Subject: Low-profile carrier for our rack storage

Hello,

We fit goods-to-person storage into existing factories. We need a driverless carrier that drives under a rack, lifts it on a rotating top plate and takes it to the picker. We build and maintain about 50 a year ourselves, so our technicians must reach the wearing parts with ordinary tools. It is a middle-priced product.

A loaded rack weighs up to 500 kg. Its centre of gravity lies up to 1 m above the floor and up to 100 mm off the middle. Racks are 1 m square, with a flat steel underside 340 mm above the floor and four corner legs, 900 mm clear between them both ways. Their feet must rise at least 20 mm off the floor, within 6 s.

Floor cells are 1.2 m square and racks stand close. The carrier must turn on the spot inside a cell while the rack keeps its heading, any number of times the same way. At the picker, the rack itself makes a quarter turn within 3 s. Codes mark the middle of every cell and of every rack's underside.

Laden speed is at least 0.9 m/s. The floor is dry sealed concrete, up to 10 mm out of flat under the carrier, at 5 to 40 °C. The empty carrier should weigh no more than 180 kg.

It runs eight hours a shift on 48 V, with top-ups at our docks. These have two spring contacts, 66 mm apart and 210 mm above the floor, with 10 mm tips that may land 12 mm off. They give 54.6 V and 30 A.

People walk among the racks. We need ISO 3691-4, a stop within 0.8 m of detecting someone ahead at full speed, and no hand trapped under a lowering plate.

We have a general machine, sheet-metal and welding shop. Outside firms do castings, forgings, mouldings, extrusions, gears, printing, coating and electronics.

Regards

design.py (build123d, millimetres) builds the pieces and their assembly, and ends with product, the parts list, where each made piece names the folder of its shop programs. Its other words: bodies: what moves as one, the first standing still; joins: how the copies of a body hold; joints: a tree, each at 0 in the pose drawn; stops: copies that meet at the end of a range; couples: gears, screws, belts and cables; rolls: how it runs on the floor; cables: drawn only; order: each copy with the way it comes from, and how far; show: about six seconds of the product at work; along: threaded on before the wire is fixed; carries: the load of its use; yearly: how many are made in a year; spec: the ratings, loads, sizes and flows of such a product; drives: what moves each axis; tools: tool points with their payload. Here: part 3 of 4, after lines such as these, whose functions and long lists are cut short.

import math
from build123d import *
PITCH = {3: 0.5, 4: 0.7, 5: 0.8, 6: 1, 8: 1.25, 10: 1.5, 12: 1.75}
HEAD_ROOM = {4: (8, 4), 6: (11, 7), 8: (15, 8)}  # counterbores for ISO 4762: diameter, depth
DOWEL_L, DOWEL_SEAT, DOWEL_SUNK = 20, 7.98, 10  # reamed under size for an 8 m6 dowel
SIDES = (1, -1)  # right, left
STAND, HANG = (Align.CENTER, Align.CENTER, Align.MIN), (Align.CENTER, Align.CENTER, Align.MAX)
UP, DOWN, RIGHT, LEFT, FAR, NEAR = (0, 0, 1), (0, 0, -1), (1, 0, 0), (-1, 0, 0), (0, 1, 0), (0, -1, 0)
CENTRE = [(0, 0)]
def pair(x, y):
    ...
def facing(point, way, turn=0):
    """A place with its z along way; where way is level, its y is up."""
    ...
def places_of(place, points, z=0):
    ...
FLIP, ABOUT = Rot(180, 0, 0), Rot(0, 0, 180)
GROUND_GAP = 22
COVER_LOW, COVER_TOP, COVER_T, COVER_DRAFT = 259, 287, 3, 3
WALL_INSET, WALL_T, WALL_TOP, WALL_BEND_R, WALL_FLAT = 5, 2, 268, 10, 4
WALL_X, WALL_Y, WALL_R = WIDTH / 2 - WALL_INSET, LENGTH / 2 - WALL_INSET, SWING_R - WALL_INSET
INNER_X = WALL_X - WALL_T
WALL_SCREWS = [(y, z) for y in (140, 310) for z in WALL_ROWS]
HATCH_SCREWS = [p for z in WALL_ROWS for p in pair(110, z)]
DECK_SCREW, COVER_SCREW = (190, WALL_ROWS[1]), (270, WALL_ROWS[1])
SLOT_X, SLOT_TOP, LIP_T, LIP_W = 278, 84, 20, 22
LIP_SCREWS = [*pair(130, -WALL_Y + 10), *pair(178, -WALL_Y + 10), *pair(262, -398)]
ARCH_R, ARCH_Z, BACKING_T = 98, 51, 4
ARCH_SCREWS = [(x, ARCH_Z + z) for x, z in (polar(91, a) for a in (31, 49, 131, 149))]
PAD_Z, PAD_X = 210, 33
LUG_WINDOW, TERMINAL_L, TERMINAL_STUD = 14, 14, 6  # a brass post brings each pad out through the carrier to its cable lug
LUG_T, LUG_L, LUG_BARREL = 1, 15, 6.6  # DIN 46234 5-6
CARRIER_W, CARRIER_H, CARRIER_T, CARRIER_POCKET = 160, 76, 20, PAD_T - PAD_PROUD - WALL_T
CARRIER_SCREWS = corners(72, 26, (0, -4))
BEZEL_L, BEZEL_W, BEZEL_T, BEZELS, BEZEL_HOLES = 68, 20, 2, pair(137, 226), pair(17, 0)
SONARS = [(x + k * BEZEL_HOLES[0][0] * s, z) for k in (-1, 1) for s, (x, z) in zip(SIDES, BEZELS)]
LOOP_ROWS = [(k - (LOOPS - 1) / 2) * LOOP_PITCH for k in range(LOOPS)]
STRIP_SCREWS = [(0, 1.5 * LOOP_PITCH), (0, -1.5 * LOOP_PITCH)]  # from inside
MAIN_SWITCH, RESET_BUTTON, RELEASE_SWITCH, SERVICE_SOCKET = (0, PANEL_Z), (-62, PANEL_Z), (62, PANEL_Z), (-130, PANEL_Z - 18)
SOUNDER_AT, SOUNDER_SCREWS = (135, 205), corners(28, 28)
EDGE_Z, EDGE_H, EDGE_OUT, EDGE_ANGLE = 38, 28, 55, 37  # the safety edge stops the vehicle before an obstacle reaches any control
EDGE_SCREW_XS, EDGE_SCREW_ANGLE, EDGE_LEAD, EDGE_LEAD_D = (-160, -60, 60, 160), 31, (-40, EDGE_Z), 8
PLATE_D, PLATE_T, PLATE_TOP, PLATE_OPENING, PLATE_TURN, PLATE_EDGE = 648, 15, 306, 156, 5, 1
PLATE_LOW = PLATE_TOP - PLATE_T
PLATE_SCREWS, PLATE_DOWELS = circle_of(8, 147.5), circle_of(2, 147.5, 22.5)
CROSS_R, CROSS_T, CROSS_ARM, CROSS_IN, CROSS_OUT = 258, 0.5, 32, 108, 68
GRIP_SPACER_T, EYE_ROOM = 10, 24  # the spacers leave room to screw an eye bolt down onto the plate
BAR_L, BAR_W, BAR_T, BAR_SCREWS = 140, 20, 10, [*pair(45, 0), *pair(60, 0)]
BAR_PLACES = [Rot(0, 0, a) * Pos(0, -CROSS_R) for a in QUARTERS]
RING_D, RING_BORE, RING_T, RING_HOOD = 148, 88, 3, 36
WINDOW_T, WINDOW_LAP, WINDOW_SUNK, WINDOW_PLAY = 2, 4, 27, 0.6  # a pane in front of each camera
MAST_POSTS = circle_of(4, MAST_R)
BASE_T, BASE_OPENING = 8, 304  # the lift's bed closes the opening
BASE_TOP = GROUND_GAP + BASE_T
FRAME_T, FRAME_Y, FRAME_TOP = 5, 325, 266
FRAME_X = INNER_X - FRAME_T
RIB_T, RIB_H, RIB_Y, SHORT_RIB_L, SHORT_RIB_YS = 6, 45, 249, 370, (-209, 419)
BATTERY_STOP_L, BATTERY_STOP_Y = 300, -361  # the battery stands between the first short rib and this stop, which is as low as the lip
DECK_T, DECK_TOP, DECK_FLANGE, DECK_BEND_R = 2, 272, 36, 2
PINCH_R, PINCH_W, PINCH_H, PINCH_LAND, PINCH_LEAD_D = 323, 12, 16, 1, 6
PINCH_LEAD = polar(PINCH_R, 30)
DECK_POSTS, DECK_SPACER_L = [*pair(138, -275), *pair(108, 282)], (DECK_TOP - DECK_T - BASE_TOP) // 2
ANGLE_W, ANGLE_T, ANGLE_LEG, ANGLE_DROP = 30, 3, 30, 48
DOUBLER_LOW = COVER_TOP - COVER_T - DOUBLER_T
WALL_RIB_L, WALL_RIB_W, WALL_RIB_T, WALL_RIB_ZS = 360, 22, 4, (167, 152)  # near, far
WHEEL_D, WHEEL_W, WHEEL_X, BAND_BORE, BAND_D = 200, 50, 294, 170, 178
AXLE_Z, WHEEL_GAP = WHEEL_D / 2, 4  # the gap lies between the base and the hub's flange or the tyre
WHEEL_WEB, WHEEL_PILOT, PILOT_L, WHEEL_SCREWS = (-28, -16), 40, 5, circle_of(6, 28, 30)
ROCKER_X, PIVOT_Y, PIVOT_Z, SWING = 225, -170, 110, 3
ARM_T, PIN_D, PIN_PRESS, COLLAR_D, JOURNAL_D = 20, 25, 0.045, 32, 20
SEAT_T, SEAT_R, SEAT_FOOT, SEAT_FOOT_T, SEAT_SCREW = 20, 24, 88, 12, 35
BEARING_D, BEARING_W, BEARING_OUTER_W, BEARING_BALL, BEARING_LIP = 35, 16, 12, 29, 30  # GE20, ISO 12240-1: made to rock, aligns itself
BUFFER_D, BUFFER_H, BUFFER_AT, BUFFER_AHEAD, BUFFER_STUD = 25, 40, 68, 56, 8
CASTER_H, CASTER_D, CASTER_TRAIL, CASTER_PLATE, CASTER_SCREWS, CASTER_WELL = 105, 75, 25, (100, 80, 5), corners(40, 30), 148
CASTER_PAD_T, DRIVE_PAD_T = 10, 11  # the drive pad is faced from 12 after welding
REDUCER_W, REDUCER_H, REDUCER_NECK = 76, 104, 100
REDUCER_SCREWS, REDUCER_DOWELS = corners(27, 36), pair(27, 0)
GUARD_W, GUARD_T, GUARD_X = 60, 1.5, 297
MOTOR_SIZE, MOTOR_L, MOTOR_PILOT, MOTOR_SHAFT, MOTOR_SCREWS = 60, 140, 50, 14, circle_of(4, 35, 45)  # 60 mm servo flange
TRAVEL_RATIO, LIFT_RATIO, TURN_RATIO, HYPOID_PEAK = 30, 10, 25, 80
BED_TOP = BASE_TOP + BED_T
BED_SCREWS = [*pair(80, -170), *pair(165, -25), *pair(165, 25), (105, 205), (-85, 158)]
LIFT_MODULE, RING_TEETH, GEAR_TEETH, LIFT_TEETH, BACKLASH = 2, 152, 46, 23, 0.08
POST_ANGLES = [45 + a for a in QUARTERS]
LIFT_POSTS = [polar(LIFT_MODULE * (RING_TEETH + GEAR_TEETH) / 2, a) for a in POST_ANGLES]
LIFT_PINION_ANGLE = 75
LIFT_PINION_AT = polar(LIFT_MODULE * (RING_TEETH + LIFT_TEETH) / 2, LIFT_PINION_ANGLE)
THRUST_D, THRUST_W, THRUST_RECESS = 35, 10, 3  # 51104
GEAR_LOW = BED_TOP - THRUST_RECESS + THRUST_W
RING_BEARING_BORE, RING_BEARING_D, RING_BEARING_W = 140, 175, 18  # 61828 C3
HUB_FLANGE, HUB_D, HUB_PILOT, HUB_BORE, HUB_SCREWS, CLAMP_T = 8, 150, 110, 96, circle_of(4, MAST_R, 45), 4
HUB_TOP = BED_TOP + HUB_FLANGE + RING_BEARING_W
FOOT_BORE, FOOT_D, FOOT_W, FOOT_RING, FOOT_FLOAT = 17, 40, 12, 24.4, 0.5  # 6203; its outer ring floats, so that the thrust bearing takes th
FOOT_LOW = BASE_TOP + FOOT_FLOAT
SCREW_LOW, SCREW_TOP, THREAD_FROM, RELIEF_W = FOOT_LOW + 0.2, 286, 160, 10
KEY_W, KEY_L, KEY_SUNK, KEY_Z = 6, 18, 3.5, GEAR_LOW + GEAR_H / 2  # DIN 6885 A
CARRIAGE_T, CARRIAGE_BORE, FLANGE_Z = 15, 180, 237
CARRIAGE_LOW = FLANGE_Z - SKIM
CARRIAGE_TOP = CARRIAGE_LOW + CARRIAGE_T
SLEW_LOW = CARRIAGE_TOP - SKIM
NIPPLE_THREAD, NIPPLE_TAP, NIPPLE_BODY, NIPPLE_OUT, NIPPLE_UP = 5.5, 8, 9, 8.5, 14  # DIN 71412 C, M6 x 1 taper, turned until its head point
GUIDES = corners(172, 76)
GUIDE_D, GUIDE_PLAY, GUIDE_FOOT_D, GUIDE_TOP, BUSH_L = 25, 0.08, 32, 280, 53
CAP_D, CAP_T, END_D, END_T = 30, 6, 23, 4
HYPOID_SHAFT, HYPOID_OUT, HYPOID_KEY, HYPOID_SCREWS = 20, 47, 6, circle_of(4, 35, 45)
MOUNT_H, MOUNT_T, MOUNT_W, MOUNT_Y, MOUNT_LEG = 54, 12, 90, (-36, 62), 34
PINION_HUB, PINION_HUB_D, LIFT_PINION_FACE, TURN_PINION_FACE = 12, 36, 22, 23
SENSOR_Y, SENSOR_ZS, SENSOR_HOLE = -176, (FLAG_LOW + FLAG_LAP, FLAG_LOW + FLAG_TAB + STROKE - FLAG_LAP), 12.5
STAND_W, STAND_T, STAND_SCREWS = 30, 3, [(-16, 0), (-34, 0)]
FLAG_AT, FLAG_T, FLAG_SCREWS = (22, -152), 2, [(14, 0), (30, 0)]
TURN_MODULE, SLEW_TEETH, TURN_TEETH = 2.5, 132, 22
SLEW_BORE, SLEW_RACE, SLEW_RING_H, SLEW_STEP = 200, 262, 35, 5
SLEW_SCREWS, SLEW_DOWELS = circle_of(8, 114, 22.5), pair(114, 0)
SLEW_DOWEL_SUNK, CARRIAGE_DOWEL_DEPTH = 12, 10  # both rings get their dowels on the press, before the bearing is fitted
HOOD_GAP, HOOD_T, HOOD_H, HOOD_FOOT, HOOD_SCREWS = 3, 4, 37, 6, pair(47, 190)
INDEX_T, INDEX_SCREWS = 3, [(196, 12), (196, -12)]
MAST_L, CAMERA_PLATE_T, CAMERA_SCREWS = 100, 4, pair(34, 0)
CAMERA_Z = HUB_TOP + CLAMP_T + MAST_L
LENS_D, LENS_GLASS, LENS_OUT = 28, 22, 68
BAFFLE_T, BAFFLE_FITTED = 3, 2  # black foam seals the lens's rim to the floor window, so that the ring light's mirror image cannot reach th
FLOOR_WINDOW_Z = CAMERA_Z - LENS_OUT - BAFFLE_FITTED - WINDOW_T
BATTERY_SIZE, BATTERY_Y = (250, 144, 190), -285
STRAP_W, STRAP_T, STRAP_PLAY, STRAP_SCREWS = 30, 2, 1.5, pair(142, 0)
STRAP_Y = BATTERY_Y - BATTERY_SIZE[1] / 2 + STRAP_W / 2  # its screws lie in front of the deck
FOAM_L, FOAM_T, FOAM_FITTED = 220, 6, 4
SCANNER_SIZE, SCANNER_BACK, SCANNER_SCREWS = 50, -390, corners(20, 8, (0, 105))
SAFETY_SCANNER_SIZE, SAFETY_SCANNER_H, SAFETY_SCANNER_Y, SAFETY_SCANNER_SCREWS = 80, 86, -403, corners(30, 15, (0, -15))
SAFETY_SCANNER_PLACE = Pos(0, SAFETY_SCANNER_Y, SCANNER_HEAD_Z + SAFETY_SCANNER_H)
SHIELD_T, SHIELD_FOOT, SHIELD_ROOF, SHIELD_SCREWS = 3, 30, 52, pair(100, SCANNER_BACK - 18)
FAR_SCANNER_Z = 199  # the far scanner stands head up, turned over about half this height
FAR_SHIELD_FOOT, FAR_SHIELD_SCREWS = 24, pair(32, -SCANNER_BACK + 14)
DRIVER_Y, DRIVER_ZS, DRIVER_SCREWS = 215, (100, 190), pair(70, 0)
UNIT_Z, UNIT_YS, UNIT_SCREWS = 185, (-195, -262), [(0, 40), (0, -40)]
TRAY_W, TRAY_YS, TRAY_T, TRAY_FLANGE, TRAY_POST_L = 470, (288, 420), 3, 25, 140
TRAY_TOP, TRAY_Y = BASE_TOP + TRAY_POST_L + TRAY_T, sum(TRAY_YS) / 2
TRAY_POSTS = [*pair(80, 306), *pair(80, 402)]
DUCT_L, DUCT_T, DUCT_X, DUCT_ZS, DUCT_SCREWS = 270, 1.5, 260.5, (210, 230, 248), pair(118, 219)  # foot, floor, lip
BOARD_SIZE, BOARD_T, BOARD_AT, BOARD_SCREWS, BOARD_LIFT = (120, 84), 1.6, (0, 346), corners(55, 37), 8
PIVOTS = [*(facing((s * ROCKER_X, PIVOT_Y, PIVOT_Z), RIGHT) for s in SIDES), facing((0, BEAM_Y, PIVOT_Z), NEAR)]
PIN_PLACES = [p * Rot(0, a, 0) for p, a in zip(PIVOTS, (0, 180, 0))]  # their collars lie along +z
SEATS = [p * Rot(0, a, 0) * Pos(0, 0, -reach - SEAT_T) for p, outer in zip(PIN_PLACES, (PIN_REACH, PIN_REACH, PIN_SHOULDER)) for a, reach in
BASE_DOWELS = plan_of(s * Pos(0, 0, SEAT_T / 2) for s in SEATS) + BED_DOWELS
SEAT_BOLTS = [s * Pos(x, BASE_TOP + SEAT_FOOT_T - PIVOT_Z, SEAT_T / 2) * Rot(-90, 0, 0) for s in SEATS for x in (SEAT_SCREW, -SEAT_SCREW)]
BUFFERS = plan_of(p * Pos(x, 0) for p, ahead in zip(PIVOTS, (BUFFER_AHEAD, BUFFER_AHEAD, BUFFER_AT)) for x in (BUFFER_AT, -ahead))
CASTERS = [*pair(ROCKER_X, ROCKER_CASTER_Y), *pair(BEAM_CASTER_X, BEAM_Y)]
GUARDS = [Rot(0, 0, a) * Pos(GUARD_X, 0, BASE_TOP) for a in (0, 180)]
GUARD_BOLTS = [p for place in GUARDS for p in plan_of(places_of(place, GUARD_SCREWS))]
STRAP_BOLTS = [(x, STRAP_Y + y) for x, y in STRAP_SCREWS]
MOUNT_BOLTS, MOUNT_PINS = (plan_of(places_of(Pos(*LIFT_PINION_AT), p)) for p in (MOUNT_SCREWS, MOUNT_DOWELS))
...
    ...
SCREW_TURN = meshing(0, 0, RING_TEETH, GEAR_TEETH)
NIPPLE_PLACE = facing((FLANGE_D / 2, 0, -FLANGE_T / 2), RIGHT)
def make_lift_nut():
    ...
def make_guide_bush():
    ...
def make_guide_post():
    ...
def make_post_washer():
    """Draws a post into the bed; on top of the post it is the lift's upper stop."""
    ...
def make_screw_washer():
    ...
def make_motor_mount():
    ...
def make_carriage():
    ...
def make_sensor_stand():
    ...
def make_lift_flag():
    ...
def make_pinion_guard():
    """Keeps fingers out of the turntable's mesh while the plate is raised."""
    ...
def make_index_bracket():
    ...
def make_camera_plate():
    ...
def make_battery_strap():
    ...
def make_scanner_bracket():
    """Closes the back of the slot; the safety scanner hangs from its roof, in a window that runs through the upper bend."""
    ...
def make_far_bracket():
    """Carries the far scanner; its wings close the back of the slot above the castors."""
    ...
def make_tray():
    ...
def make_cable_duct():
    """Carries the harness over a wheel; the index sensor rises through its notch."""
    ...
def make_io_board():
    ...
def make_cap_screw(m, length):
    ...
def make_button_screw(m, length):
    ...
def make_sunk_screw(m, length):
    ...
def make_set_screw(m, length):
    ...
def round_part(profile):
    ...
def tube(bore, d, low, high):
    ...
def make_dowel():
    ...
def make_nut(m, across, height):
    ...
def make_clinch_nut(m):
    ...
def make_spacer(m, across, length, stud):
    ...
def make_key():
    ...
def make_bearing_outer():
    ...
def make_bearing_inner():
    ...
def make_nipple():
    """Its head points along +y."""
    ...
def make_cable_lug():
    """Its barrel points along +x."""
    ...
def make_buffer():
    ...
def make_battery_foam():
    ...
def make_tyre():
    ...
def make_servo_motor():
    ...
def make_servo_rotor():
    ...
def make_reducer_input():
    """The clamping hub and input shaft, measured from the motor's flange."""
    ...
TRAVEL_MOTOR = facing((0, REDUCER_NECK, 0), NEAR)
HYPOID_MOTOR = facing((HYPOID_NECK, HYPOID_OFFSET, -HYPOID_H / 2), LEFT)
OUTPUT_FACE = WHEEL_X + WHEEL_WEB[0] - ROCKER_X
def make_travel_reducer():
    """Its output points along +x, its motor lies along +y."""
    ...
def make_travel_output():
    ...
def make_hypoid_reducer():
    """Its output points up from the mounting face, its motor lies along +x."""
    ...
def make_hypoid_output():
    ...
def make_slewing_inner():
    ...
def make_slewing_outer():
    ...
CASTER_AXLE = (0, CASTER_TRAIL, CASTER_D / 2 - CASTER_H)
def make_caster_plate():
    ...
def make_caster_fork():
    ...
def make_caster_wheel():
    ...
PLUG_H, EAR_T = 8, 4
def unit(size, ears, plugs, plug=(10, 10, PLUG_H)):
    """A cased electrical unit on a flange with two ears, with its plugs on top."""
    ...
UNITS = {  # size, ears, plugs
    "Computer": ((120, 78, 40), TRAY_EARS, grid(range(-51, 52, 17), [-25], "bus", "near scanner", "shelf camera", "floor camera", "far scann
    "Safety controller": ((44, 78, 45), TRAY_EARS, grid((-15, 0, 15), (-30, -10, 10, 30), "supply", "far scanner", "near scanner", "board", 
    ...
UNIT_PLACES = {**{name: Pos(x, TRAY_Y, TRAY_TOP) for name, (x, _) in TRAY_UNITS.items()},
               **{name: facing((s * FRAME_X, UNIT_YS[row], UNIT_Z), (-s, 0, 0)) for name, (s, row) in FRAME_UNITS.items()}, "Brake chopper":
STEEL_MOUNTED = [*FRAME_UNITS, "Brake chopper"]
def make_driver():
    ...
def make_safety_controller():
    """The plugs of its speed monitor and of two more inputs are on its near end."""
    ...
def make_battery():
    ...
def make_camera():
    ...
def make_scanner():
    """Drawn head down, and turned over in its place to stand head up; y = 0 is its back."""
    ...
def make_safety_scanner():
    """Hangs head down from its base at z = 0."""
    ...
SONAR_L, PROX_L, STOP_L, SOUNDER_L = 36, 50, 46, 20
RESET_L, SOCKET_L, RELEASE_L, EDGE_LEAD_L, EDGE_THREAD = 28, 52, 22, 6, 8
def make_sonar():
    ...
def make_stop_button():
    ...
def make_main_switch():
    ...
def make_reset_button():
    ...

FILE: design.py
def make_service_socket():
    """With its cap screwed on."""
    return round_part([(0, -SOCKET_L), (21, -SOCKET_L), (21, -16), (22, -16), (22, 0), (32, 0), (32, 4), (26, 4), (26, 6), (30, 6), (30, 18), (26, 20), (0, 20)])


def make_release_switch():
    with BuildPart() as part:
        Box(32, 32, RELEASE_L, align=HANG)
        Cylinder(11, 14, align=STAND)
        with Locations(top(14)):
            Box(2, 9, 8, align=HANG, mode=Mode.SUBTRACT)
    return part.part


def make_safety_edge():
    """A hollow rubber profile in an aluminium channel, supplied bent to the far end."""
    with BuildPart() as part:
        with BuildSketch(Plane.XY.offset(EDGE_Z - EDGE_H / 2)) as plan:
            add(body_plan(WALL_INSET - EDGE_OUT))
            fillet(plan.vertices(), EDGE_OUT)
        extrude(amount=EDGE_H)
        fillet([e for level in (0, -1) for e in part.edges().group_by(Axis.Z)[level]], 10)
        extrude(body_plan(WALL_INSET), WALL_TOP, mode=Mode.SUBTRACT)
        extrude(fan(EDGE_ANGLE, 0), WALL_TOP, mode=Mode.INTERSECT)
        with Locations(END_FACE * Pos(*EDGE_LEAD)):
            Cylinder(EDGE_LEAD_D / 2, EDGE_LEAD_L, align=HANG)  # the lead's moulded grommet
        for place in EDGE_SCREW_PLACES:
            drill(place * top(-1) * FLIP, CENTRE, 4, EDGE_THREAD + 1)
    return part.part


def make_sensing_ring():
    """A hollow rubber switching profile, supplied as a closed ring on adhesive tape."""
    with BuildPart() as part:
        with BuildSketch():
            Circle(PINCH_R + PINCH_W / 2)
            Circle(PINCH_R - PINCH_W / 2, mode=Mode.SUBTRACT)
        extrude(amount=PINCH_H)
        fillet(part.edges().group_by(Axis.Z)[-1], 5)
        with Locations(PINCH_LEAD):
            Cylinder(PINCH_LEAD_D / 2, DECK_T + 1, align=HANG)  # the lead's moulded grommet
    return part.part


def make_sounder():
    with BuildPart() as part:
        Box(68, 68, 5, align=HANG)
        Cylinder(28, SOUNDER_L, align=HANG)
        drill(top(0), CENTRE, 48, 3)
        drill(top(0), SOUNDER_SCREWS, 4, 5)
    return part.part


# ================================================================ places
AXLES = [facing((s * ROCKER_X, 0, AXLE_Z), (s, 0, 0)) for s in SIDES]
WHEELS = places_of(AXLES[0], CENTRE, WHEEL_X - ROCKER_X) + places_of(AXLES[1], CENTRE, WHEEL_X - ROCKER_X)
TRAVEL_REDUCERS = [Pos(s * ROCKER_X, 0, AXLE_Z) * Rot(0, 90 - 90 * s, 0) for s in SIDES]
LIFT_REDUCER = Pos(*LIFT_PINION_AT, BED_TOP + MOUNT_H) * Rot(0, 180, 0)
LIFT_OUTPUT = Pos(LIFT_REDUCER.position) * Rot(0, 0, meshing(LIFT_PINION_ANGLE, 0, RING_TEETH, LIFT_TEETH)) * FLIP
TURN_OUTPUT = Pos(TURN_REDUCER.position) * Rot(0, 0, meshing(90, PLATE_TURN, SLEW_TEETH, TURN_TEETH))
PINIONS = [LIFT_OUTPUT * top(MOUNT_T + 1), TURN_OUTPUT * top(CARRIAGE_T + 1)]
MOTORS = [*(Pos(s * ROCKER_X, 0, AXLE_Z) * TRAVEL_MOTOR for s in SIDES),
          LIFT_REDUCER * HYPOID_MOTOR * Rot(0, 0, 90), TURN_REDUCER * HYPOID_MOTOR * Rot(0, 0, 180)]  # right, left, lift, turntable
DRIVE_PADS = [Pos(s * ROCKER_X, 0, AXLE_Z + REDUCER_H / 2) for s in SIDES]
CASTER_PLACES = [Pos(x, y, CASTER_H) for x, y in CASTERS]
SCREW_PLACES = [Pos(*p) * Rot(0, 0, a + SCREW_TURN) for p, a in zip(LIFT_POSTS, POST_ANGLES)]
POST_ENDS = [*(Pos(*p, BASE_TOP) * FLIP for p in GUIDES), *(Pos(*p, GUIDE_TOP) for p in GUIDES)]
PLATE_PLACE = Pos(0, 0, PLATE_LOW) * Rot(0, 0, PLATE_TURN)
SIDE_FACES = [facing((s * WALL_X, 0, 0), (s, 0, 0)) for s in SIDES]
FAR_FACE = ABOUT * END_FACE
CARRIER_PLACE = END_FACE * Pos(0, PAD_Z, -WALL_T - CARRIER_T)
PAD_PLACES = places_of(CARRIER_PLACE, pair(PAD_X, 0), CARRIER_T - CARRIER_POCKET)
LUG_PLACES = [p * FLIP * top(TERMINAL_L) * Rot(0, 0, a) for p, a in zip(PAD_PLACES, (0, 180))]
SONAR_PLACES = places_of(END_FACE, SONARS, BEZEL_T)
ANGLES = [Pos(s * FRAME_X, e * COVER_SCREW[0], COVER_TOP - COVER_T) * Rot(0, 0, 90 - 90 * s) for s in SIDES for e in SIDES]
DRIVERS = [facing((s * FRAME_X, DRIVER_Y, z), (-s, 0, 0)) for s, z in ((1, DRIVER_ZS[0]), (-1, DRIVER_ZS[0]), (-1, DRIVER_ZS[1]), (1, DRIVER_ZS[1]))]
CAMERAS = [Pos(0, 0, CAMERA_Z + CAMERA_PLATE_T) * Rot(0, 0, 180), Pos(0, 0, CAMERA_Z) * Rot(0, 0, -90) * FLIP]
RING_Z = CAMERA_Z + CAMERA_PLATE_T + MAST_L
SENSOR_GAP = 3
SENSORS = [*(facing((FLAG_AT[0] - FLAG_T - SENSOR_GAP, SENSOR_Y, z), RIGHT) for z in SENSOR_ZS), Pos(CROSS_R, 0, PLATE_LOW - BAR_T - SENSOR_GAP)]
SENSOR_NUTS = [*(facing((x, SENSOR_Y, z), way) for z in SENSOR_ZS for x, way in ((STAND_T, RIGHT), (0, LEFT))),
               Pos(CROSS_R, 0, CARRIAGE_TOP + INDEX_T), Pos(CROSS_R, 0, CARRIAGE_TOP) * FLIP]
SWITCH_PLACE, RELEASE_PLACE, SOUNDER_PLACE = places_of(FAR_FACE, (MAIN_SWITCH, RELEASE_SWITCH, SOUNDER_AT), -WALL_T)
RESET_PLACE, SOCKET_PLACE = places_of(FAR_FACE, (RESET_BUTTON, SERVICE_SOCKET))
STOP_BUTTONS = [ABOUT * p for p in STOP_PLACES]  # left, right
CORNER_SAG = 0.25  # a panel nut bears on the hollow of a corner face with its corners
PANEL_NUTS = [*(p * top(-WALL_T - CORNER_SAG) * FLIP for p in STOP_BUTTONS), *(p * top(-WALL_T) * FLIP for p in (RESET_PLACE, SOCKET_PLACE)),
              *(p * top(WALL_T) for p in (SWITCH_PLACE, RELEASE_PLACE))]
EDGE_BOLTS = [ABOUT * p * top(-WALL_T - 0.02) * FLIP for p in EDGE_SCREW_PLACES]
BATTERY_PLACE, STRAP_PLACE = Pos(0, BATTERY_Y, BASE_TOP), Pos(0, STRAP_Y, BASE_TOP)
SCANNER_PLACE = Pos(0, -SCANNER_BACK, FAR_SCANNER_Z) * FLIP
NIPPLES = [p * NIPPLE_PLACE for p in NUT_PLACES + BUSH_PLACES]
BOARD_PLACE = Pos(*BOARD_AT, TRAY_TOP + BOARD_LIFT)
BOARD_PLUGS = {name: (15 * (k % 7 - 3), 35 if k // 7 else -35) for k, name in enumerate(
    ["lift down", "lift up", "sonar 4", "sonar 2", "sonar 1", "sonar 3", "index", "supply", "computer", "sounder", "battery", "charge", "safety"])}

if __name__ == "__main__":
    cap, button = make_cap_screw, make_button_screw
    motor_input, hypoid, hypoid_output = make_reducer_input(), make_hypoid_reducer(), make_hypoid_output()

    def at(places, piece):
        return [place * piece for place in places]

    def on(faces, points, z=0):
        return [p for face in faces for p in places_of(face, points, z)]

    world = [Location()]

    assembly = Compound(children=[
        Location((0, 0, GROUND_GAP)) * make_base(),  # Base-1
        *at([facing((x, 0, 0), RIGHT) for x in (FRAME_X, -INNER_X)], make_side_frame()),  # Side frame
        facing((0, RIB_Y + RIB_T / 2, BASE_TOP), NEAR) * make_cross_rib(),  # Cross rib-1
        *at([facing((0, y + RIB_T / 2, BASE_TOP), NEAR) for y in SHORT_RIB_YS], make_short_rib()),  # Short rib
        facing((0, BATTERY_STOP_Y + RIB_T / 2, BASE_TOP), NEAR) * make_battery_stop(),  # Battery stop-1
        *at(on(world, BASE_DOWELS, GROUND_GAP), make_dowel()),  # Base dowel
        Location() * make_near_wall(),  # Near wall-1
        Location((0, 0, 0), (0, 0, 180)) * make_far_wall(),  # Far wall-1
        *at(on(SIDE_FACES, CENTRE, -WALL_T), make_hatch()),  # Hatch
        *at([f * Pos(s * e * y, z) for e in (-1, 1) for s, f in zip(SIDES, SIDE_FACES) for y, z in WALL_SCREWS], button(5, 8)),  # Wall screw
        *at(on(SIDE_FACES, HATCH_SCREWS), button(5, 8)),  # Hatch screw
        Location() * make_deck(),  # Deck-1
        Location((0, 0, DECK_TOP)) * make_sensing_ring(),  # Sensing ring-1
        *at([p * FLIP for p in on(SIDE_FACES, pair(*DECK_SCREW), -WALL_T - FRAME_T - DECK_T)], make_clinch_nut(5)),  # Deck nut
        *at(on(SIDE_FACES, pair(*DECK_SCREW)), button(5, 12)),  # Deck screw
        *at(on([top(BASE_TOP), top(BASE_TOP + DECK_SPACER_L)], DECK_POSTS), make_spacer(5, 8, DECK_SPACER_L, BASE_T)),  # Deck spacer
        *at(on(world, DECK_POSTS, DECK_TOP), button(5, 12)),  # Deck screw with thread lock
        Location() * make_cover(),  # Cover-1
        *at([Rot(0, 0, a) * top(DOUBLER_LOW) for a in (180, 0)], make_cover_doubler()),  # Cover doubler
        *at([Rot(0, 0, a) for a in (180, 0)], make_cover_rest()),  # Cover rest
        *at([Rot(0, 0, a) * Pos(0, WALL_T - WALL_Y, z) for a, z in zip((0, 180), WALL_RIB_ZS)], make_wall_rib()),  # Wall rib
        *at(ANGLES, make_cover_angle()),  # Cover angle
        *at([p * facing((-ANGLE_T, 0, COVER_SCREW[1] - COVER_TOP + COVER_T), LEFT) for p in ANGLES], make_clinch_nut(5)),  # Cover nut
        *at(on(SIDE_FACES, pair(*COVER_SCREW)), button(5, 12)),  # Cover screw
        Location((0, 0, BASE_TOP)) * make_lip(),  # Lip-1
        *at(on(world, LIP_SCREWS, BASE_TOP + LIP_T - HEAD_ROOM[4][1]), cap(4, 22)),  # Lip screw
        END_FACE * top(-WALL_T) * make_arch_panel(),  # Arch panel-1
        END_FACE * top(-WALL_T - BACKING_T) * make_arch_backing(),  # Arch backing-1
        *at(on([END_FACE], ARCH_SCREWS), button(4, 6)),  # Arch screw
        CARRIER_PLACE * make_pad_carrier(),  # Pad carrier-1
        *at(PAD_PLACES, make_charging_pad()),  # Charging pad
        *at([p * FLIP for p in PAD_PLACES], make_spacer(5, 10, TERMINAL_L, TERMINAL_STUD)),  # Terminal post
        *at(LUG_PLACES, make_cable_lug()),  # Cable lug
        *at(on(LUG_PLACES, CENTRE, LUG_T), cap(5, 8)),  # Lug screw
        *at([p * FLIP for p in on([CARRIER_PLACE], CARRIER_PAD_HOLES)], cap(5, 18)),  # Pad screw
        *at(on([END_FACE * Pos(0, PAD_Z)], CARRIER_SCREWS), button(4, 12)),  # Carrier screw
        *at(on([END_FACE], BEZELS), make_sonar_bezel()),  # Sonar bezel
        *at(SONAR_PLACES, make_sonar()),  # Sonar
        *at([p * FLIP for p in on([END_FACE], SONARS, -WALL_T)], make_nut(12, 18, 6)),  # Sonar nut
        STRIP_PLACE * make_loop_strip(),  # Loop strip-1
        *at(on([STRIP_PLACE], [(0, z) for z in LOOP_ROWS]), make_loop()),  # Loop
        STRIP_PLACE * Pos(*RAIL_AT) * Rot(-90, 0, 0) * make_loop_rail(),  # Loop rail-1
        *at([p * FLIP for p in on([STRIP_PLACE], STRIP_SCREWS, -WALL_T - 0.02)], cap(4, 6)),  # Strip screw
        *at(STOP_BUTTONS, make_stop_button()),  # Stop button
        RESET_PLACE * make_reset_button(),  # Reset button-1
        SOCKET_PLACE * make_service_socket(),  # Service socket-1
        SWITCH_PLACE * make_main_switch(),  # Main switch-1
        RELEASE_PLACE * make_release_switch(),  # Brake release-1
        *at(PANEL_NUTS, make_nut(22, 27, 6)),  # Panel nut
        SOUNDER_PLACE * make_sounder(),  # Sounder-1
        *at(on([SOUNDER_PLACE], SOUNDER_SCREWS, WALL_T), button(4, 8)),  # Sounder screw
        ABOUT * make_safety_edge(),  # Safety edge-1
        *at(EDGE_BOLTS, cap(4, 8)),  # Edge screw

        *at(on(PIVOTS[:2], CENTRE, -ARM_T / 2), make_rocker_arm()),  # Rocker arm
        PIVOTS[2] * top(-ARM_T / 2) * make_caster_beam(),  # Caster beam-1
        *at(DRIVE_PADS, make_drive_pad()),  # Drive pad
        *at(CASTER_PLACES, make_caster_pad()),  # Caster pad
        *at(PIN_PLACES[:2], make_pivot_pin()),  # Pivot pin
        PIN_PLACES[2] * make_beam_pin(),  # Beam pin-1
        *at(SEATS, make_bearing_seat()),  # Bearing seat
        *at(on(SEATS, CENTRE, SEAT_T - BEARING_W / 2), make_bearing_outer()),  # Pivot bearing outer
        *at(on(SEATS, CENTRE, SEAT_T - BEARING_W / 2), make_bearing_inner()),  # Pivot bearing inner
        *at(SEAT_BOLTS, cap(8, 20)),  # Seat screw
        *at(on(world, BUFFERS, BASE_TOP), make_buffer()),  # Buffer
        *at(CASTER_PLACES, make_caster_plate()),  # Caster plate
        *at(CASTER_PLACES, make_caster_fork()),  # Caster fork
        *at([p * facing(CASTER_AXLE, RIGHT) for p in CASTER_PLACES], make_caster_wheel()),  # Caster wheel
        *at([p * FLIP for p in on(CASTER_PLACES, CASTER_SCREWS, -CASTER_PLATE[2])], cap(8, 16)),  # Caster screw
        *at(TRAVEL_REDUCERS, make_travel_reducer()),  # Travel reducer
        *at(MOTORS[:2], motor_input),  # Travel reducer input
        *at(AXLES, make_travel_output()),  # Travel reducer output
        *at(on(DRIVE_PADS, REDUCER_DOWELS, -DOWEL_SUNK), make_dowel()),  # Reducer dowel
        *at(on(DRIVE_PADS, REDUCER_SCREWS, DRIVE_PAD_T), cap(10, 25)),  # Reducer screw
        *at(MOTORS, make_servo_motor()),  # Servo motor
        *at(MOTORS, make_servo_rotor()),  # Servo rotor
        *at([p * FLIP for p in on(MOTORS, MOTOR_SCREWS, -8)], cap(5, 16)),  # Motor screw
        *at(WHEELS, make_wheel_hub()),  # Wheel hub
        *at(WHEELS, tube(BAND_BORE, BAND_D, -WHEEL_W / 2, WHEEL_W / 2)),  # Tyre band
        *at(WHEELS, make_tyre()),  # Tyre
        *at(on(WHEELS, WHEEL_SCREWS, WHEEL_WEB[1]), cap(8, 25)),  # Wheel screw
        *at(GUARDS, make_wheel_guard()),  # Wheel guard
        *at(on(world, GUARD_BOLTS, BASE_TOP + GUARD_T), cap(5, 8)),  # Guard screw
        *at([Rot(0, 0, a) for a in (0, 180)], make_cable_duct()),  # Cable duct
        *at([p * FLIP for p in on(SIDE_FACES, DUCT_SCREWS, -WALL_T - FRAME_T - DUCT_T)], cap(4, 6)),  # Duct screw

        Location((0, 0, BASE_TOP)) * make_lift_bed(),  # Lift bed-1
        *at(on(world, BED_SCREWS, BED_TOP - HEAD_ROOM[8][1]), cap(8, 20)),  # Bed screw
        Location((0, 0, BED_TOP)) * make_gear_hub(),  # Gear hub-1
        Location((0, 0, FLOOR_WINDOW_Z)) * make_floor_window(),  # Floor window-1
        Location((0, 0, BED_TOP + HUB_FLANGE)) * tube(RING_BEARING_BORE, 153, 0, RING_BEARING_W),  # Ring bearing inner-1
        Location((0, 0, BED_TOP + HUB_FLANGE)) * tube(153.6, RING_BEARING_D, 0, RING_BEARING_W),  # Ring bearing outer-1
        Location((0, 0, BED_TOP + HUB_FLANGE)) * make_ring_gear(),  # Ring gear-1
        Location((0, 0, HUB_TOP)) * make_clamp_ring(),  # Clamp ring-1
        *at(on(world, HUB_SCREWS, HUB_TOP + CLAMP_T), cap(5, 45)),  # Hub screw
        *at(on(world, LIFT_POSTS, FOOT_LOW), tube(FOOT_RING + 0.6, FOOT_D, 0, FOOT_W)),  # Screw bearing outer
        *at(on(world, LIFT_POSTS, FOOT_LOW), tube(FOOT_BORE, FOOT_RING, 0, FOOT_W)),  # Screw bearing inner
        *at(on(world, LIFT_POSTS, GEAR_LOW - THRUST_W), tube(JOURNAL_D + 1, THRUST_D, 0, 6.98)),  # Thrust bearing seat
        *at(on(world, LIFT_POSTS, GEAR_LOW - THRUST_W), tube(JOURNAL_D, THRUST_D, 7, THRUST_W)),  # Thrust bearing washer
        *at(on(SCREW_PLACES, CENTRE, SCREW_LOW), make_lift_screw()),  # Lift screw
        *at([p * facing((JOURNAL_D / 2 - KEY_SUNK, 0, KEY_Z), RIGHT) for p in SCREW_PLACES], make_key()),  # Key
        *at(on(SCREW_PLACES, CENTRE, GEAR_LOW), make_screw_gear()),  # Screw gear
        *at(on(world, LIFT_POSTS, FOOT_LOW - END_T), make_screw_washer()),  # Screw washer
        *at([p * FLIP for p in on(world, LIFT_POSTS, FOOT_LOW - END_T)], button(6, 16)),  # End screw
        *at(on(world, GUIDES, BED_TOP), make_guide_post()),  # Guide post
        *at(POST_ENDS, make_post_washer()),  # Post washer
        *at(on(POST_ENDS, CENTRE, CAP_T), make_sunk_screw(8, 20)),  # Post screw
        Location((*LIFT_PINION_AT, BED_TOP)) * make_motor_mount(),  # Motor mount-1
        *at(on(world, MOUNT_PINS, BED_TOP - DOWEL_SUNK), make_dowel()),  # Mount dowel
        *at([p * FLIP for p in on(world, MOUNT_BOLTS, BASE_TOP)], cap(8, 35)),  # Mount screw
        LIFT_REDUCER * hypoid,  # Lift reducer-1
        MOTORS[2] * motor_input,  # Lift reducer input-1
        LIFT_OUTPUT * hypoid_output,  # Lift reducer output-1
        *at(on([LIFT_REDUCER], HYPOID_SCREWS, MOUNT_T - HEAD_ROOM[6][1]) + on([TURN_REDUCER], HYPOID_SCREWS, CARRIAGE_T - HEAD_ROOM[6][1]), cap(6, 16)),  # Hypoid screw
        PINIONS[0] * make_lift_pinion(),  # Lift pinion-1
        *at([p * SET_SCREW_PLACE * top(8 - (PINION_HUB_D - HYPOID_SHAFT) / 2) for p in PINIONS], make_set_screw(6, 8)),  # Set screw
        Location((0, SENSOR_Y, BED_TOP)) * make_sensor_stand(),  # Sensor stand-1
        *at(on(world, STAND_BOLTS, BED_TOP + STAND_T), cap(5, 12)),  # Stand screw
        SENSORS[0] * round_part([(0, -PROX_L), (12, -PROX_L), (12, 0), (0, 0)]),  # Safety sensor-1
        *at(SENSORS[1:], round_part([(0, -PROX_L), (12, -PROX_L), (12, 0), (0, 0)])),  # Proximity sensor
        *at(SENSOR_NUTS, make_nut(12, 18, 6)),  # Sensor nut

        Location((0, 0, CARRIAGE_LOW)) * make_carriage(),  # Carriage-1
        *at(NUT_PLACES, make_lift_nut()),  # Lift nut
        *at(BUSH_PLACES, make_guide_bush()),  # Guide bush
        *at(NIPPLES, make_nipple()),  # Grease nipple
        *at(on(world, NUT_BOLTS + BUSH_BOLTS, CARRIAGE_TOP - HEAD_ROOM[6][1]), cap(6, 16)),  # Flange screw
        Location((*FLAG_AT, CARRIAGE_LOW)) * make_lift_flag(),  # Lift flag-1
        *at([p * FLIP for p in on(world, FLAG_BOLTS, CARRIAGE_LOW - FLAG_T)], cap(5, 12)),  # Flag screw
        Location((0, 0, CARRIAGE_TOP)) * make_index_bracket(),  # Index bracket-1
        *at(on(world, INDEX_SCREWS, CARRIAGE_TOP + INDEX_T), cap(5, 12)),  # Index screw
        TURN_REDUCER * hypoid,  # Turn reducer-1
        MOTORS[3] * motor_input,  # Turn reducer input-1
        TURN_OUTPUT * hypoid_output,  # Turn reducer output-1
        PINIONS[1] * make_turn_pinion(),  # Turn pinion-1
        Location((0, 0, CARRIAGE_TOP)) * make_pinion_guard(),  # Pinion guard-1
        *at(on(world, HOOD_SCREWS, CARRIAGE_TOP + HOOD_FOOT), cap(5, 16)),  # Pinion guard screw
        Location((0, 0, SLEW_LOW)) * make_slewing_inner(),  # Slewing inner ring-1
        *at(on(world, SLEW_DOWELS, SLEW_LOW + SLEW_DOWEL_SUNK - DOWEL_L), make_dowel()),  # Slewing dowel
        *at(on(world, SLEW_SCREWS, SLEW_LOW + SLEW_RING_H - HEAD_ROOM[8][1]), cap(8, 40)),  # Slewing screw
        Location((0, 0, SLEW_LOW), (0, 0, PLATE_TURN)) * make_slewing_outer(),  # Slewing outer ring-1
        PLATE_PLACE * make_top_plate(),  # Top plate-1
        *at(on([PLATE_PLACE], PLATE_DOWELS, -SLEW_DOWEL_SUNK), make_dowel()),  # Plate dowel
        *at(on([PLATE_PLACE], PLATE_SCREWS, PLATE_T - HEAD_ROOM[8][1]), cap(8, 20)),  # Plate screw
        *at([PLATE_PLACE * p * top(-BAR_T) for p in BAR_PLACES], make_index_bar()),  # Index bar
        *at(on([PLATE_PLACE], BAR_BOLTS, PLATE_T), make_sunk_screw(5, 25)),  # Bar screw
        PLATE_PLACE * top(-BAR_T) * make_index_ring(),  # Index ring-1
        *at([PLATE_PLACE * p * top(PLATE_T) for p in BAR_PLACES], make_grip_spacer()),  # Grip spacer
        *at([PLATE_PLACE * p * top(PLATE_T + GRIP_SPACER_T) for p in BAR_PLACES], make_grip_cross()),  # Grip cross

        *at(on(world, MAST_POSTS, CAMERA_Z - MAST_L), make_spacer(5, 8, MAST_L, 10)) + at(on(world, MAST_POSTS, RING_Z - MAST_L), make_spacer(5, 8, MAST_L, 10)),  # Mast spacer
        Location((0, 0, CAMERA_Z)) * make_camera_plate(),  # Camera plate-1
        *at(CAMERAS, make_camera()),  # Camera
        *at(CAMERAS, tube(28, 56, 50, 64)),  # Ring light
        CAMERAS[1] * top(LENS_OUT) * tube(LENS_GLASS, LENS_D, 0, BAFFLE_T),  # Lens baffle-1
        *at(on(CAMERAS, CAMERA_SCREWS, 3), cap(4, 8)),  # Camera screw
        Location((0, 0, RING_Z)) * make_centre_ring(),  # Centre ring-1
        Location((0, 0, RING_Z - WINDOW_SUNK)) * make_shelf_window(),  # Shelf window-1
        *at(on(world, MAST_POSTS, RING_Z + RING_T), button(5, 12)),  # Ring screw
        Location((0, 0, BASE_TOP)) * make_scanner_bracket(),  # Scanner bracket-1
        Location((0, 0, BASE_TOP)) * make_far_bracket(),  # Far bracket-1
        *at(on(world, SHIELD_SCREWS + FAR_SHIELD_SCREWS, BASE_TOP + SHIELD_T), cap(6, 10)),  # Bracket screw
        SAFETY_SCANNER_PLACE * make_safety_scanner(),  # Safety scanner-1
        *at(on([SAFETY_SCANNER_PLACE], SAFETY_SCANNER_SCREWS, SHIELD_T), cap(4, 10)),  # Safety scanner screw
        SCANNER_PLACE * make_scanner(),  # Scanner-1
        *at(on([SCANNER_PLACE * facing((0, SHIELD_T, 0), FAR)], SCANNER_SCREWS), cap(3, 8)),  # Scanner screw
        BATTERY_PLACE * make_battery(),  # Battery-1
        STRAP_PLACE * top(BATTERY_SIZE[2]) * make_battery_foam(),  # Battery foam-1
        STRAP_PLACE * make_battery_strap(),  # Battery strap-1
        *at(on(world, STRAP_BOLTS, BASE_TOP + STRAP_T), cap(6, 10)),  # Strap screw
        *at(DRIVERS, make_driver()),  # Servo driver
        *at(on(DRIVERS, DRIVER_SCREWS, EAR_T), cap(4, 8)),  # Driver screw
        *at(on(world, TRAY_POSTS, BASE_TOP), make_spacer(8, 13, TRAY_POST_L, 8)),  # Tray spacer
        Location((0, 0, TRAY_TOP)) * make_tray(),  # Tray-1
        *at(on(world, TRAY_POSTS, TRAY_TOP), button(8, 16)),  # Tray screw
        UNIT_PLACES["Computer"] * unit(*UNITS["Computer"]),  # Computer-1
        UNIT_PLACES["Safety controller"] * make_safety_controller(),  # Safety controller-1
        UNIT_PLACES["Precharge relay"] * unit(*UNITS["Precharge relay"]),  # Precharge relay-1
        UNIT_PLACES["Control block"] * unit(*UNITS["Control block"]),  # Control block-1
        UNIT_PLACES["Main contactor"] * unit(*UNITS["Main contactor"]),  # Main contactor-1
        UNIT_PLACES["Power block"] * unit(*UNITS["Power block"]),  # Power block-1
        UNIT_PLACES["Converter"] * unit(*UNITS["Converter"]),  # Converter-1
        UNIT_PLACES["Fuse holder"] * unit(*UNITS["Fuse holder"]),  # Fuse holder-1
        UNIT_PLACES["Charge contactor"] * unit(*UNITS["Charge contactor"]),  # Charge contactor-1
        UNIT_PLACES["Control fuse"] * unit(*UNITS["Control fuse"]),  # Control fuse-1
        UNIT_PLACES["Charge fuse"] * unit(*UNITS["Charge fuse"]),  # Charge fuse-1
        UNIT_PLACES["Brake chopper"] * unit(*UNITS["Brake chopper"]),  # Brake chopper-1
        *at(on([UNIT_PLACES[name] for name in STEEL_MOUNTED], UNIT_SCREWS, EAR_T), cap(4, 8)),  # Unit screw
        *at(on(world, TRAY_NUTS, TRAY_TOP + EAR_T), cap(4, 10)),  # Tray unit screw
        *at([p * FLIP for p in on(world, TRAY_NUTS, TRAY_TOP - TRAY_T)], make_clinch_nut(4)),  # Tray nut
        BOARD_PLACE * make_io_board(),  # IO board-1
        *at(on([BOARD_PLACE], BOARD_SCREWS, -BOARD_LIFT), make_spacer(3, 5.5, BOARD_LIFT, 5)),  # Board spacer
        *at(on([BOARD_PLACE], BOARD_SCREWS, BOARD_T), cap(3, 6)),  # Board screw
    ])


# ================================================================ product
def copies(name, first, last=None):
    """Name-1 to Name-first, or Name-first to Name-last."""
    return [f"{name}-{k}" for k in (range(first, last + 1) if last else range(1, first + 1))]


def share(name, k, each):
    """The copies that belong to the k-th of several like groups."""
    return copies(name, each * (k - 1) + 1, each * k)


def xyz(place, point=(0, 0, 0)):
    return [round(v, 3) for v in (place * Pos(*point)).position]


def way_of(place, way=UP):
    return [round(a - b, 3) for a, b in zip(xyz(place, way), xyz(place))]


def threads(m, face, points, depth, male=False, pitch=None):
    return [{"male": male, "d": m, "pitch": pitch or PITCH[m], "from": xyz(p), "to": xyz(p, (0, 0, -depth))} for p in places_of(face, points)]


def made(material, finish, *names):
    return {n: {"folder": n.lower().replace(" ", "_"), "material": material, "finish": finish} for n in names}


def standard(size, *names, **more):
    return {n: {"bought": size, **more} for n in names}


def bought(name, what, finish, grams, **more):
    return {name: {"bought": what, "finish": finish, "grams": grams, **more}}


def spacer(name, m, length, stud, grams, material="steel", finish="blackened steel"):
    return bought(name, f"hexagon spacer M{m} x {length}, male and female", finish, grams, material=material,
                  threads=threads(m, top(0), CENTRE, stud, male=True) + threads(m, top(length), CENTRE, min(2.5 * m, length - 1)))


def reducer(name, what, grams, case_threads, output_threads=()):
    return {**bought(name, what, "aluminium", grams[0], threads=case_threads), **bought(name + " input", what, "steel", grams[1]),
            **bought(name + " output", what, "steel", grams[2], threads=list(output_threads))}


STEEL, SHEET, ALLOY, BENDING_ALLOY, GEAR_STEEL = "mild steel S235", "steel DC01", "aluminium 6061-T6", "aluminium 5052-H32", "alloy steel 42CrMo4"
BLACK, BRIGHT = "#0d0c10 paint", {"finish": "zinc steel"}
SERVO = "servo motor 48 V 400 W, 60 mm flange, with 24 V brake of 0.76 to 0.95 Nm and absolute sin/cos safety encoder"
TYRE = "polyurethane tyre on a steel band, 200 x 50 - 170"
CASTER = "twin-wheel swivel castor 75 mm, 250 kg"
SLEWING = "sealed four-point slewing bearing 200 x 335 x 40, outer gear m2.5 z132"
PIVOT_BEARING = "sealed maintenance-free spherical plain bearing GE20, 20 x 35 x 16, 78 kN static"
CAMERA = "code-reading camera 24 V 4 W with red ring light"

HYPOID_THREADS = threads(6, top(0), HYPOID_SCREWS, 14) + threads(5, HYPOID_MOTOR * FLIP, MOTOR_SCREWS, 12)

PIECES = {
    **made(STEEL, BLACK, "Base", "Side frame", "Cross rib", "Short rib", "Battery stop", "Wall rib"),
    **made(SHEET, BLACK, "Near wall", "Far wall", "Hatch", "Arch panel", "Arch backing", "Wheel guard", "Scanner bracket", "Cover rest"),
    **made(STEEL, "#3c5a82 paint", "Rocker arm", "Caster beam", "Drive pad", "Caster pad"),
    **made(STEEL, "zinc steel", "Bearing seat", "Index bar", "Clamp ring"),
    **made("steel C45", "zinc steel", "Post washer", "Screw washer"),
    **made(STEEL, "blackened steel", "Carriage"),
    **made(SHEET, "zinc steel", "Sensor stand", "Lift flag", "Index bracket", "Battery strap", "Cable duct"),
    **made(SHEET, "blackened steel", "Camera plate"),
    **made(ALLOY, "aluminium", "Wheel hub", "Lift bed", "Gear hub", "Motor mount", "Top plate"),
    **made(ALLOY, BLACK, "Lip"), **made(ALLOY, "#2a272e paint", "Centre ring"),
    **made(BENDING_ALLOY, "aluminium", "Cover angle", "Tray"),
    **made(BENDING_ALLOY, BLACK, "Deck", "Far bracket"),
    **made("steel C45", "steel", "Pivot pin", "Beam pin", "Lift screw"),
    **made("steel C45", "chrome", "Guide post"),
    **made(GEAR_STEEL, "steel", "Ring gear", "Screw gear", "Lift pinion", "Turn pinion"),
    **made("phosphor bronze", "bronze", "Lift nut", "Guide bush"),
    **made("stainless steel 304", "stainless steel", "Loop", "Loop rail"),
    **made("stainless steel 304", "#35312f paint", "Loop strip"),
    **made("brass C360", "brass", "Charging pad"),
    **made("acetal (POM)", "black plastic", "Pad carrier", "Sonar bezel"),
    **made("acrylic", "clear", "Shelf window", "Floor window"),
    **made("ABS", "#f1f1f4 plastic", "Cover", "Cover doubler"),
    **made("PA12", "black plastic", "Pinion guard"),
    **made("PET", "#dfe2ee plastic", "Grip cross"),
    **made("ABS", "black plastic", "Grip spacer", "Index ring"),
    **made("FR4", "green", "IO board"),
    **standard("ISO7380 M4x6", "Arch screw"), **standard("ISO7380 M4x8", "Sounder screw"), **standard("ISO7380 M4x12", "Carrier screw", **BRIGHT),
    **standard("ISO7380 M5x8", "Wall screw", "Hatch screw"), **standard("ISO7380 M5x12", "Ring screw", **BRIGHT),
    **standard("ISO7380 M5x12", "Deck screw", "Deck screw with thread lock", "Cover screw"), **standard("ISO7380 M6x16", "End screw"), **standard("ISO7380 M8x16", "Tray screw"),
    **standard("ISO4762 M3x6", "Board screw"), **standard("ISO4762 M3x8", "Scanner screw"), **standard("ISO4762 M4x6", "Strip screw", "Duct screw"),
    **standard("ISO4762 M4x8", "Camera screw", "Driver screw", "Unit screw", "Edge screw"), **standard("ISO4762 M4x10", "Tray unit screw", "Safety scanner screw"),
    **standard("ISO4762 M4x22", "Lip screw"),
    **standard("ISO4762 M5x8", "Lug screw", **BRIGHT), **standard("ISO4762 M5x8", "Guard screw"), **standard("ISO4762 M5x12", "Stand screw", "Flag screw", "Index screw"),
    **standard("ISO4762 M5x16", "Motor screw", "Pinion guard screw"), **standard("ISO4762 M5x18", "Pad screw"), **standard("ISO4762 M5x45", "Hub screw"),
    **standard("ISO4762 M6x10", "Bracket screw", "Strap screw"), **standard("ISO4762 M6x16", "Hypoid screw", "Flange screw"),
    **standard("ISO4762 M8x16", "Caster screw"), **standard("ISO4762 M8x20", "Seat screw", "Bed screw"), **standard("ISO4762 M8x20", "Plate screw", **BRIGHT),
    **standard("ISO4762 M8x25", "Wheel screw"), **standard("ISO4762 M8x35", "Mount screw"), **standard("ISO4762 M8x40", "Slewing screw"),
    **standard("ISO4762 M10x25", "Reducer screw"), **standard("ISO10642 M5x25", "Bar screw", **BRIGHT), **standard("ISO4026 M6x8", "Set screw"),
    **standard("ISO10642 M8x20", "Post screw"),
    **standard("ISO2338 8x20", "Base dowel", "Reducer dowel", "Mount dowel", "Slewing dowel", "Plate dowel"),
    **standard("ISO4035 M12x1", "Sonar nut", "Sensor nut"), **standard("CLINCH M5", "Deck nut", "Cover nut"), **standard("CLINCH M4", "Tray nut"),
    **standard(PIVOT_BEARING, "Pivot bearing outer", "Pivot bearing inner", finish="steel", material="steel", grams=32),
    **standard("BEARING 6203", "Screw bearing outer", "Screw bearing inner"),
    **standard("sealed ball bearing 61828 C3, 140 x 175 x 18", "Ring bearing inner", "Ring bearing outer", finish="steel", material="steel", grams=420),
    **standard("thrust ball bearing 51104, 20 x 35 x 10", "Thrust bearing seat", "Thrust bearing washer", finish="steel", material="steel", grams=20),
    **bought("Key", "parallel key DIN 6885 A 6 x 6 x 18", "steel", 5, material="steel"),
    **spacer("Mast spacer", 5, MAST_L, 10, 42), **spacer("Tray spacer", 8, TRAY_POST_L, 8, 155), **spacer("Board spacer", 3, BOARD_LIFT, 5, 2),
    **spacer("Terminal post", 5, TERMINAL_L, TERMINAL_STUD, 9, "brass", "brass"), **spacer("Deck spacer", 5, DECK_SPACER_L, BASE_T, 18, "aluminium", "aluminium"),
    **bought("Cable lug", "ring cable lug DIN 46234 5-6", "nickel", 2, material="copper"),
    **bought("Grease nipple", "grease nipple DIN 71412 C M6 x 1, 90 degrees", "zinc steel", 9, material="steel", threads=threads(6, top(0), CENTRE, NIPPLE_THREAD, male=True)),
    **bought("Panel nut", "panel nut M22 x 1.5", "black plastic", 4, threads=threads(22, top(6), CENTRE, 6, pitch=1.5)),
    **bought("Buffer", "polyurethane buffer 25 x 40 with M8 stud, 90 Shore A, 2 kN", "black rubber", 33, threads=threads(BUFFER_STUD, top(0), CENTRE, BASE_T, male=True)),
    **bought("Tyre band", TYRE, "steel", 860, material="steel"), **bought("Tyre", TYRE, "#c8641e rubber", 400),
    **bought("Caster plate", CASTER, "zinc steel", 480), **bought("Caster fork", CASTER, "zinc steel", 380), **bought("Caster wheel", CASTER, "#c8641e rubber", 340),
    **bought("Servo motor", SERVO, "black paint", 1450), **bought("Servo rotor", SERVO, "steel", 350),
    **reducer("Travel reducer", f"right-angle planetary reducer {TRAVEL_RATIO}:1 with flange output, 120 Nm", (2900, 170, 1100),
              threads(10, top(REDUCER_H / 2), REDUCER_SCREWS, 16) + threads(10, under(-REDUCER_H / 2), REDUCER_SCREWS, 16) + threads(5, TRAVEL_MOTOR * FLIP, MOTOR_SCREWS, 12),
              threads(8, top(OUTPUT_FACE), WHEEL_SCREWS, 16)),
    **reducer("Lift reducer", f"right-angle hypoid reducer {LIFT_RATIO}:1, 40 Nm, {HYPOID_PEAK} Nm peak, 2 kN radial", (1300, 170, 450), HYPOID_THREADS),
    **reducer("Turn reducer", f"right-angle hypoid reducer {TURN_RATIO}:1, 40 Nm, {HYPOID_PEAK} Nm peak, 2 kN radial", (1300, 170, 450), HYPOID_THREADS),
    **bought("Slewing inner ring", SLEWING, "blackened steel", 5600, material="steel"),
    **bought("Slewing outer ring", SLEWING, "steel", 7000, material="steel", threads=threads(8, top(SLEW_STEP + SLEW_RING_H), PLATE_SCREWS, 18)),
    **bought("Battery", "lithium battery pack 48 V 30 Ah with common-port BMS protection, thermistors, plugs and handle", "#28508c paint", 13000),
    **bought("Servo driver", "servo driver 48 V 12 A, 35 A peak, CAN, with 24 V logic supply, quick-stop input, safe torque off, encoder loop-through and brake output",
             "dark grey paint", 380),
    **bought("Computer", "fanless navigation computer 24 V 15 W with Wi-Fi and inertial sensor", "aluminium", 600),
    **bought("Safety controller", "configurable two-channel safety controller 24 V 6 W with two-axis speed monitor, 8k2 edge inputs, timed outputs, "
             "monitored reset and contactor feedback", "yellow plastic", 300),
    **bought("Brake chopper", "brake chopper for a 48 V bus, on at 57 V, with 3.3 ohm resistor, 2 kJ a stop, and ready contact", "aluminium", 350),
    **bought("Main contactor", "DC contactor 48 V 100 A with mirror contact, coil 24 V", "black plastic", 330),
    **bought("Precharge relay", "precharge relay 48 V 10 A with 22 ohm 25 W resistor, coil 24 V", "black plastic", 60),
    **bought("Control block", "two-pole distribution terminal block 24 V 10 A with eight 2 A branch fuses", "grey plastic", 80),
    **bought("Charge contactor", "DC contactor 48 V 50 A, coil 24 V", "black plastic", 300),
    **bought("Power block", "two-pole distribution terminal block 100 A with five 20 A branch fuses", "grey plastic", 160),
    **bought("Converter", "DC/DC converter 48 V to 24 V 150 W with input fuse", "aluminium", 300),
    **bought("Fuse holder", "covered fuse holder with 60 A fuse, 80 V", "black plastic", 90),
    **bought("Charge fuse", "covered fuse holder with 40 A fuse, 80 V", "black plastic", 90),
    **bought("Control fuse", "covered blade fuse holder with 5 A fuse, 58 V", "black plastic", 25),
    **bought("Battery foam", f"self-adhesive EPDM foam strip {STRAP_W} x {FOAM_T}", "black foam", 8, material="foam"),
    **bought("Main switch", "battery main switch 48 V 100 A", "red plastic", 160, threads=threads(22, top(14), CENTRE, 14, male=True, pitch=1.5)),
    **bought("Stop button", "emergency stop button 22 mm, two NC contacts, 24 V", "red plastic", 60, threads=threads(22, top(0), CENTRE, 16, male=True, pitch=1.5)),
    **bought("Reset button", "illuminated push button 22 mm, one NO contact, 24 V", "#1e5ac8 plastic", 35, threads=threads(22, top(0), CENTRE, 16, male=True, pitch=1.5)),
    **bought("Brake release", "key switch 22 mm, two NO contacts and one NC, 24 V 3 A", "black plastic", 60, threads=threads(22, top(14), CENTRE, 14, male=True, pitch=1.5)),
    **bought("Service socket", "touch-proof two-pole charging socket 22 mm, 60 V 60 A, with cap", "black plastic", 45, threads=threads(22, top(0), CENTRE, 16, male=True, pitch=1.5)),
    **bought("Safety edge", f"pressure-sensitive safety edge {EDGE_H} x {EDGE_OUT}, 8 mm to switch, 25 mm overtravel, 24 V with 8k2 end resistor, in an aluminium channel",
             "black rubber", 530, threads=[t for p in EDGE_SCREW_PLACES for t in threads(4, p * FLIP, CENTRE, EDGE_THREAD)]),
    **bought("Sounder", "warning sounder 24 V 2 W with brass inserts", "black plastic", 90, threads=threads(4, top(0), SOUNDER_SCREWS, 5)),
    **bought("Sensing ring", "miniature pressure-sensitive safety edge 12 x 16, ISO 13856-2, 24 V with 8k2 end resistor, as a self-adhesive ring", "black rubber", 240),
    **bought("Lens baffle", f"self-adhesive soft black foam ring {LENS_D} x {LENS_GLASS} x {BAFFLE_T}", "black foam", 0.1, material="foam"),
    **bought("Safety scanner", "safety laser scanner 24 V 6 W, IEC 61496 type 3, PL d, 275 degrees, 3 m, 80 x 80 x 86, with paired field inputs and two OSSD outputs",
             "#101020 plastic", 600, threads=threads(4, top(0), SAFETY_SCANNER_SCREWS, 9)),
    **bought("Scanner", "obstacle laser scanner 24 V 4 W, 270 degrees, 50 x 50 x 70, with switchable fields and their outputs", "#101020 plastic", 130,
             threads=threads(3, facing((0, 0, 0), FAR), SCANNER_SCREWS, 7)),
    **bought("Camera", CAMERA, "black paint", 170), **bought("Ring light", CAMERA, "#a01010 plastic", 30),
    **bought("Sonar", "ultrasonic sensor M12 24 V with 16 mm bezel and synchronising input", "aluminium", 20, threads=threads(12, top(0), CENTRE, SONAR_L, male=True, pitch=1)),
    **bought("Safety sensor", "inductive safety sensor M12 24 V, 4 mm range, PL d, with two OSSD outputs", "nickel", 25,
             threads=threads(12, top(0), CENTRE, PROX_L, male=True, pitch=1)),
    **bought("Proximity sensor", "inductive sensor M12 24 V, 4 mm range", "nickel", 25, threads=threads(12, top(0), CENTRE, PROX_L, male=True, pitch=1)),
}


def hinge(name, on, place, way=UP, **more):
    return {"name": name, "type": "hinge", "on": on, "moves": name, "at": xyz(place), "axis": list(way), **more}


def put(names, way=UP, travel=60, **more):
    return {"put": [names] if isinstance(names, str) else names, "from": list(way), "travel": travel, **more}


def first(*names):
    return {"put": list(names)}


def group(name, *steps):
    return {"group": name, "steps": list(steps)}


def reducer_parts(name, k):
    return [f"{name}-{k}", f"{name} input-{k}", f"{name} output-{k}"]


def motor_steps(k):
    back = way_of(MOTORS[k - 1], DOWN)
    return [put([f"Servo motor-{k}", f"Servo rotor-{k}"], back, 35), put(share("Motor screw", k, 4), back, MOTOR_L + 10)]


PINS = [*copies("Pivot pin", 2), "Beam pin-1"]


def pivot_steps(k):
    """The bearings are pressed on by their inner rings; the seats then slide over them."""
    steps = [put(PINS[k - 1], way_of(PIN_PLACES[k - 1]), 50)]
    for n in (2 * k - 1, 2 * k):
        out = way_of(SEATS[n - 1], DOWN)
        steps += [put([f"Pivot bearing outer-{n}", f"Pivot bearing inner-{n}"], out, 20), put(f"Bearing seat-{n}", out, 25)]
    return steps


def caster_steps(k):
    return [put([f"Caster {part}-{k}" for part in ("plate", "fork", "wheel")], DOWN), put(share("Caster screw", k, 4), DOWN, 25)]


BODIES = {"frame": ["Base-1"], "beam": ["Caster beam-1", "Caster pad-3", "Caster pad-4", "Caster plate-3", "Caster plate-4", *copies("Caster screw", 9, 16),
                                        "Beam pin-1", *share("Pivot bearing inner", 3, 2)]}
# "load": an uneven floor swings the beam and the rockers; on a level floor their wheels keep them at 0
JOINTS = [hinge("beam", "frame", PIVOTS[2], NEAR, range=[-SWING, SWING], holds_by="load")]
JOINS = [["Base-1", n, "weld"] for n in (*copies("Side frame", 2), "Cross rib-1", *copies("Short rib", 2), "Battery stop-1")]  # MIG, stitched
JOINS += [["Base-1", n, "press"] for n in copies("Base dowel", len(BASE_DOWELS))]
JOINS += [["Cross rib-1", n, "weld"] for n in copies("Side frame", 2)] + [["Caster beam-1", n, "weld"] for n in copies("Caster pad", 3, 4)]
COUPLES, STOPS = [], []
ORDER = [first("Base-1"), put(copies("Side frame", 2)), put("Cross rib-1", UP, 250), put([*copies("Short rib", 2), "Battery stop-1"]),
         put(copies("Base dowel", len(BASE_DOWELS))), put(copies("Buffer", 6))]
ORDER += [put(share("Servo driver", k, 2), UP, 220) for k in (1, 2)]
ORDER += [put(share("Driver screw", k, 2), way_of(place), 15) for k, place in enumerate(DRIVERS, 1)]


def unit_steps(names, screws):
    return [step for k, name in enumerate(names, 1) for step in (put(f"{name}-1", way_of(UNIT_PLACES[name])), put(share(screws, k, 2), way_of(UNIT_PLACES[name]), 15))]


ORDER += unit_steps(STEEL_MOUNTED, "Unit screw")
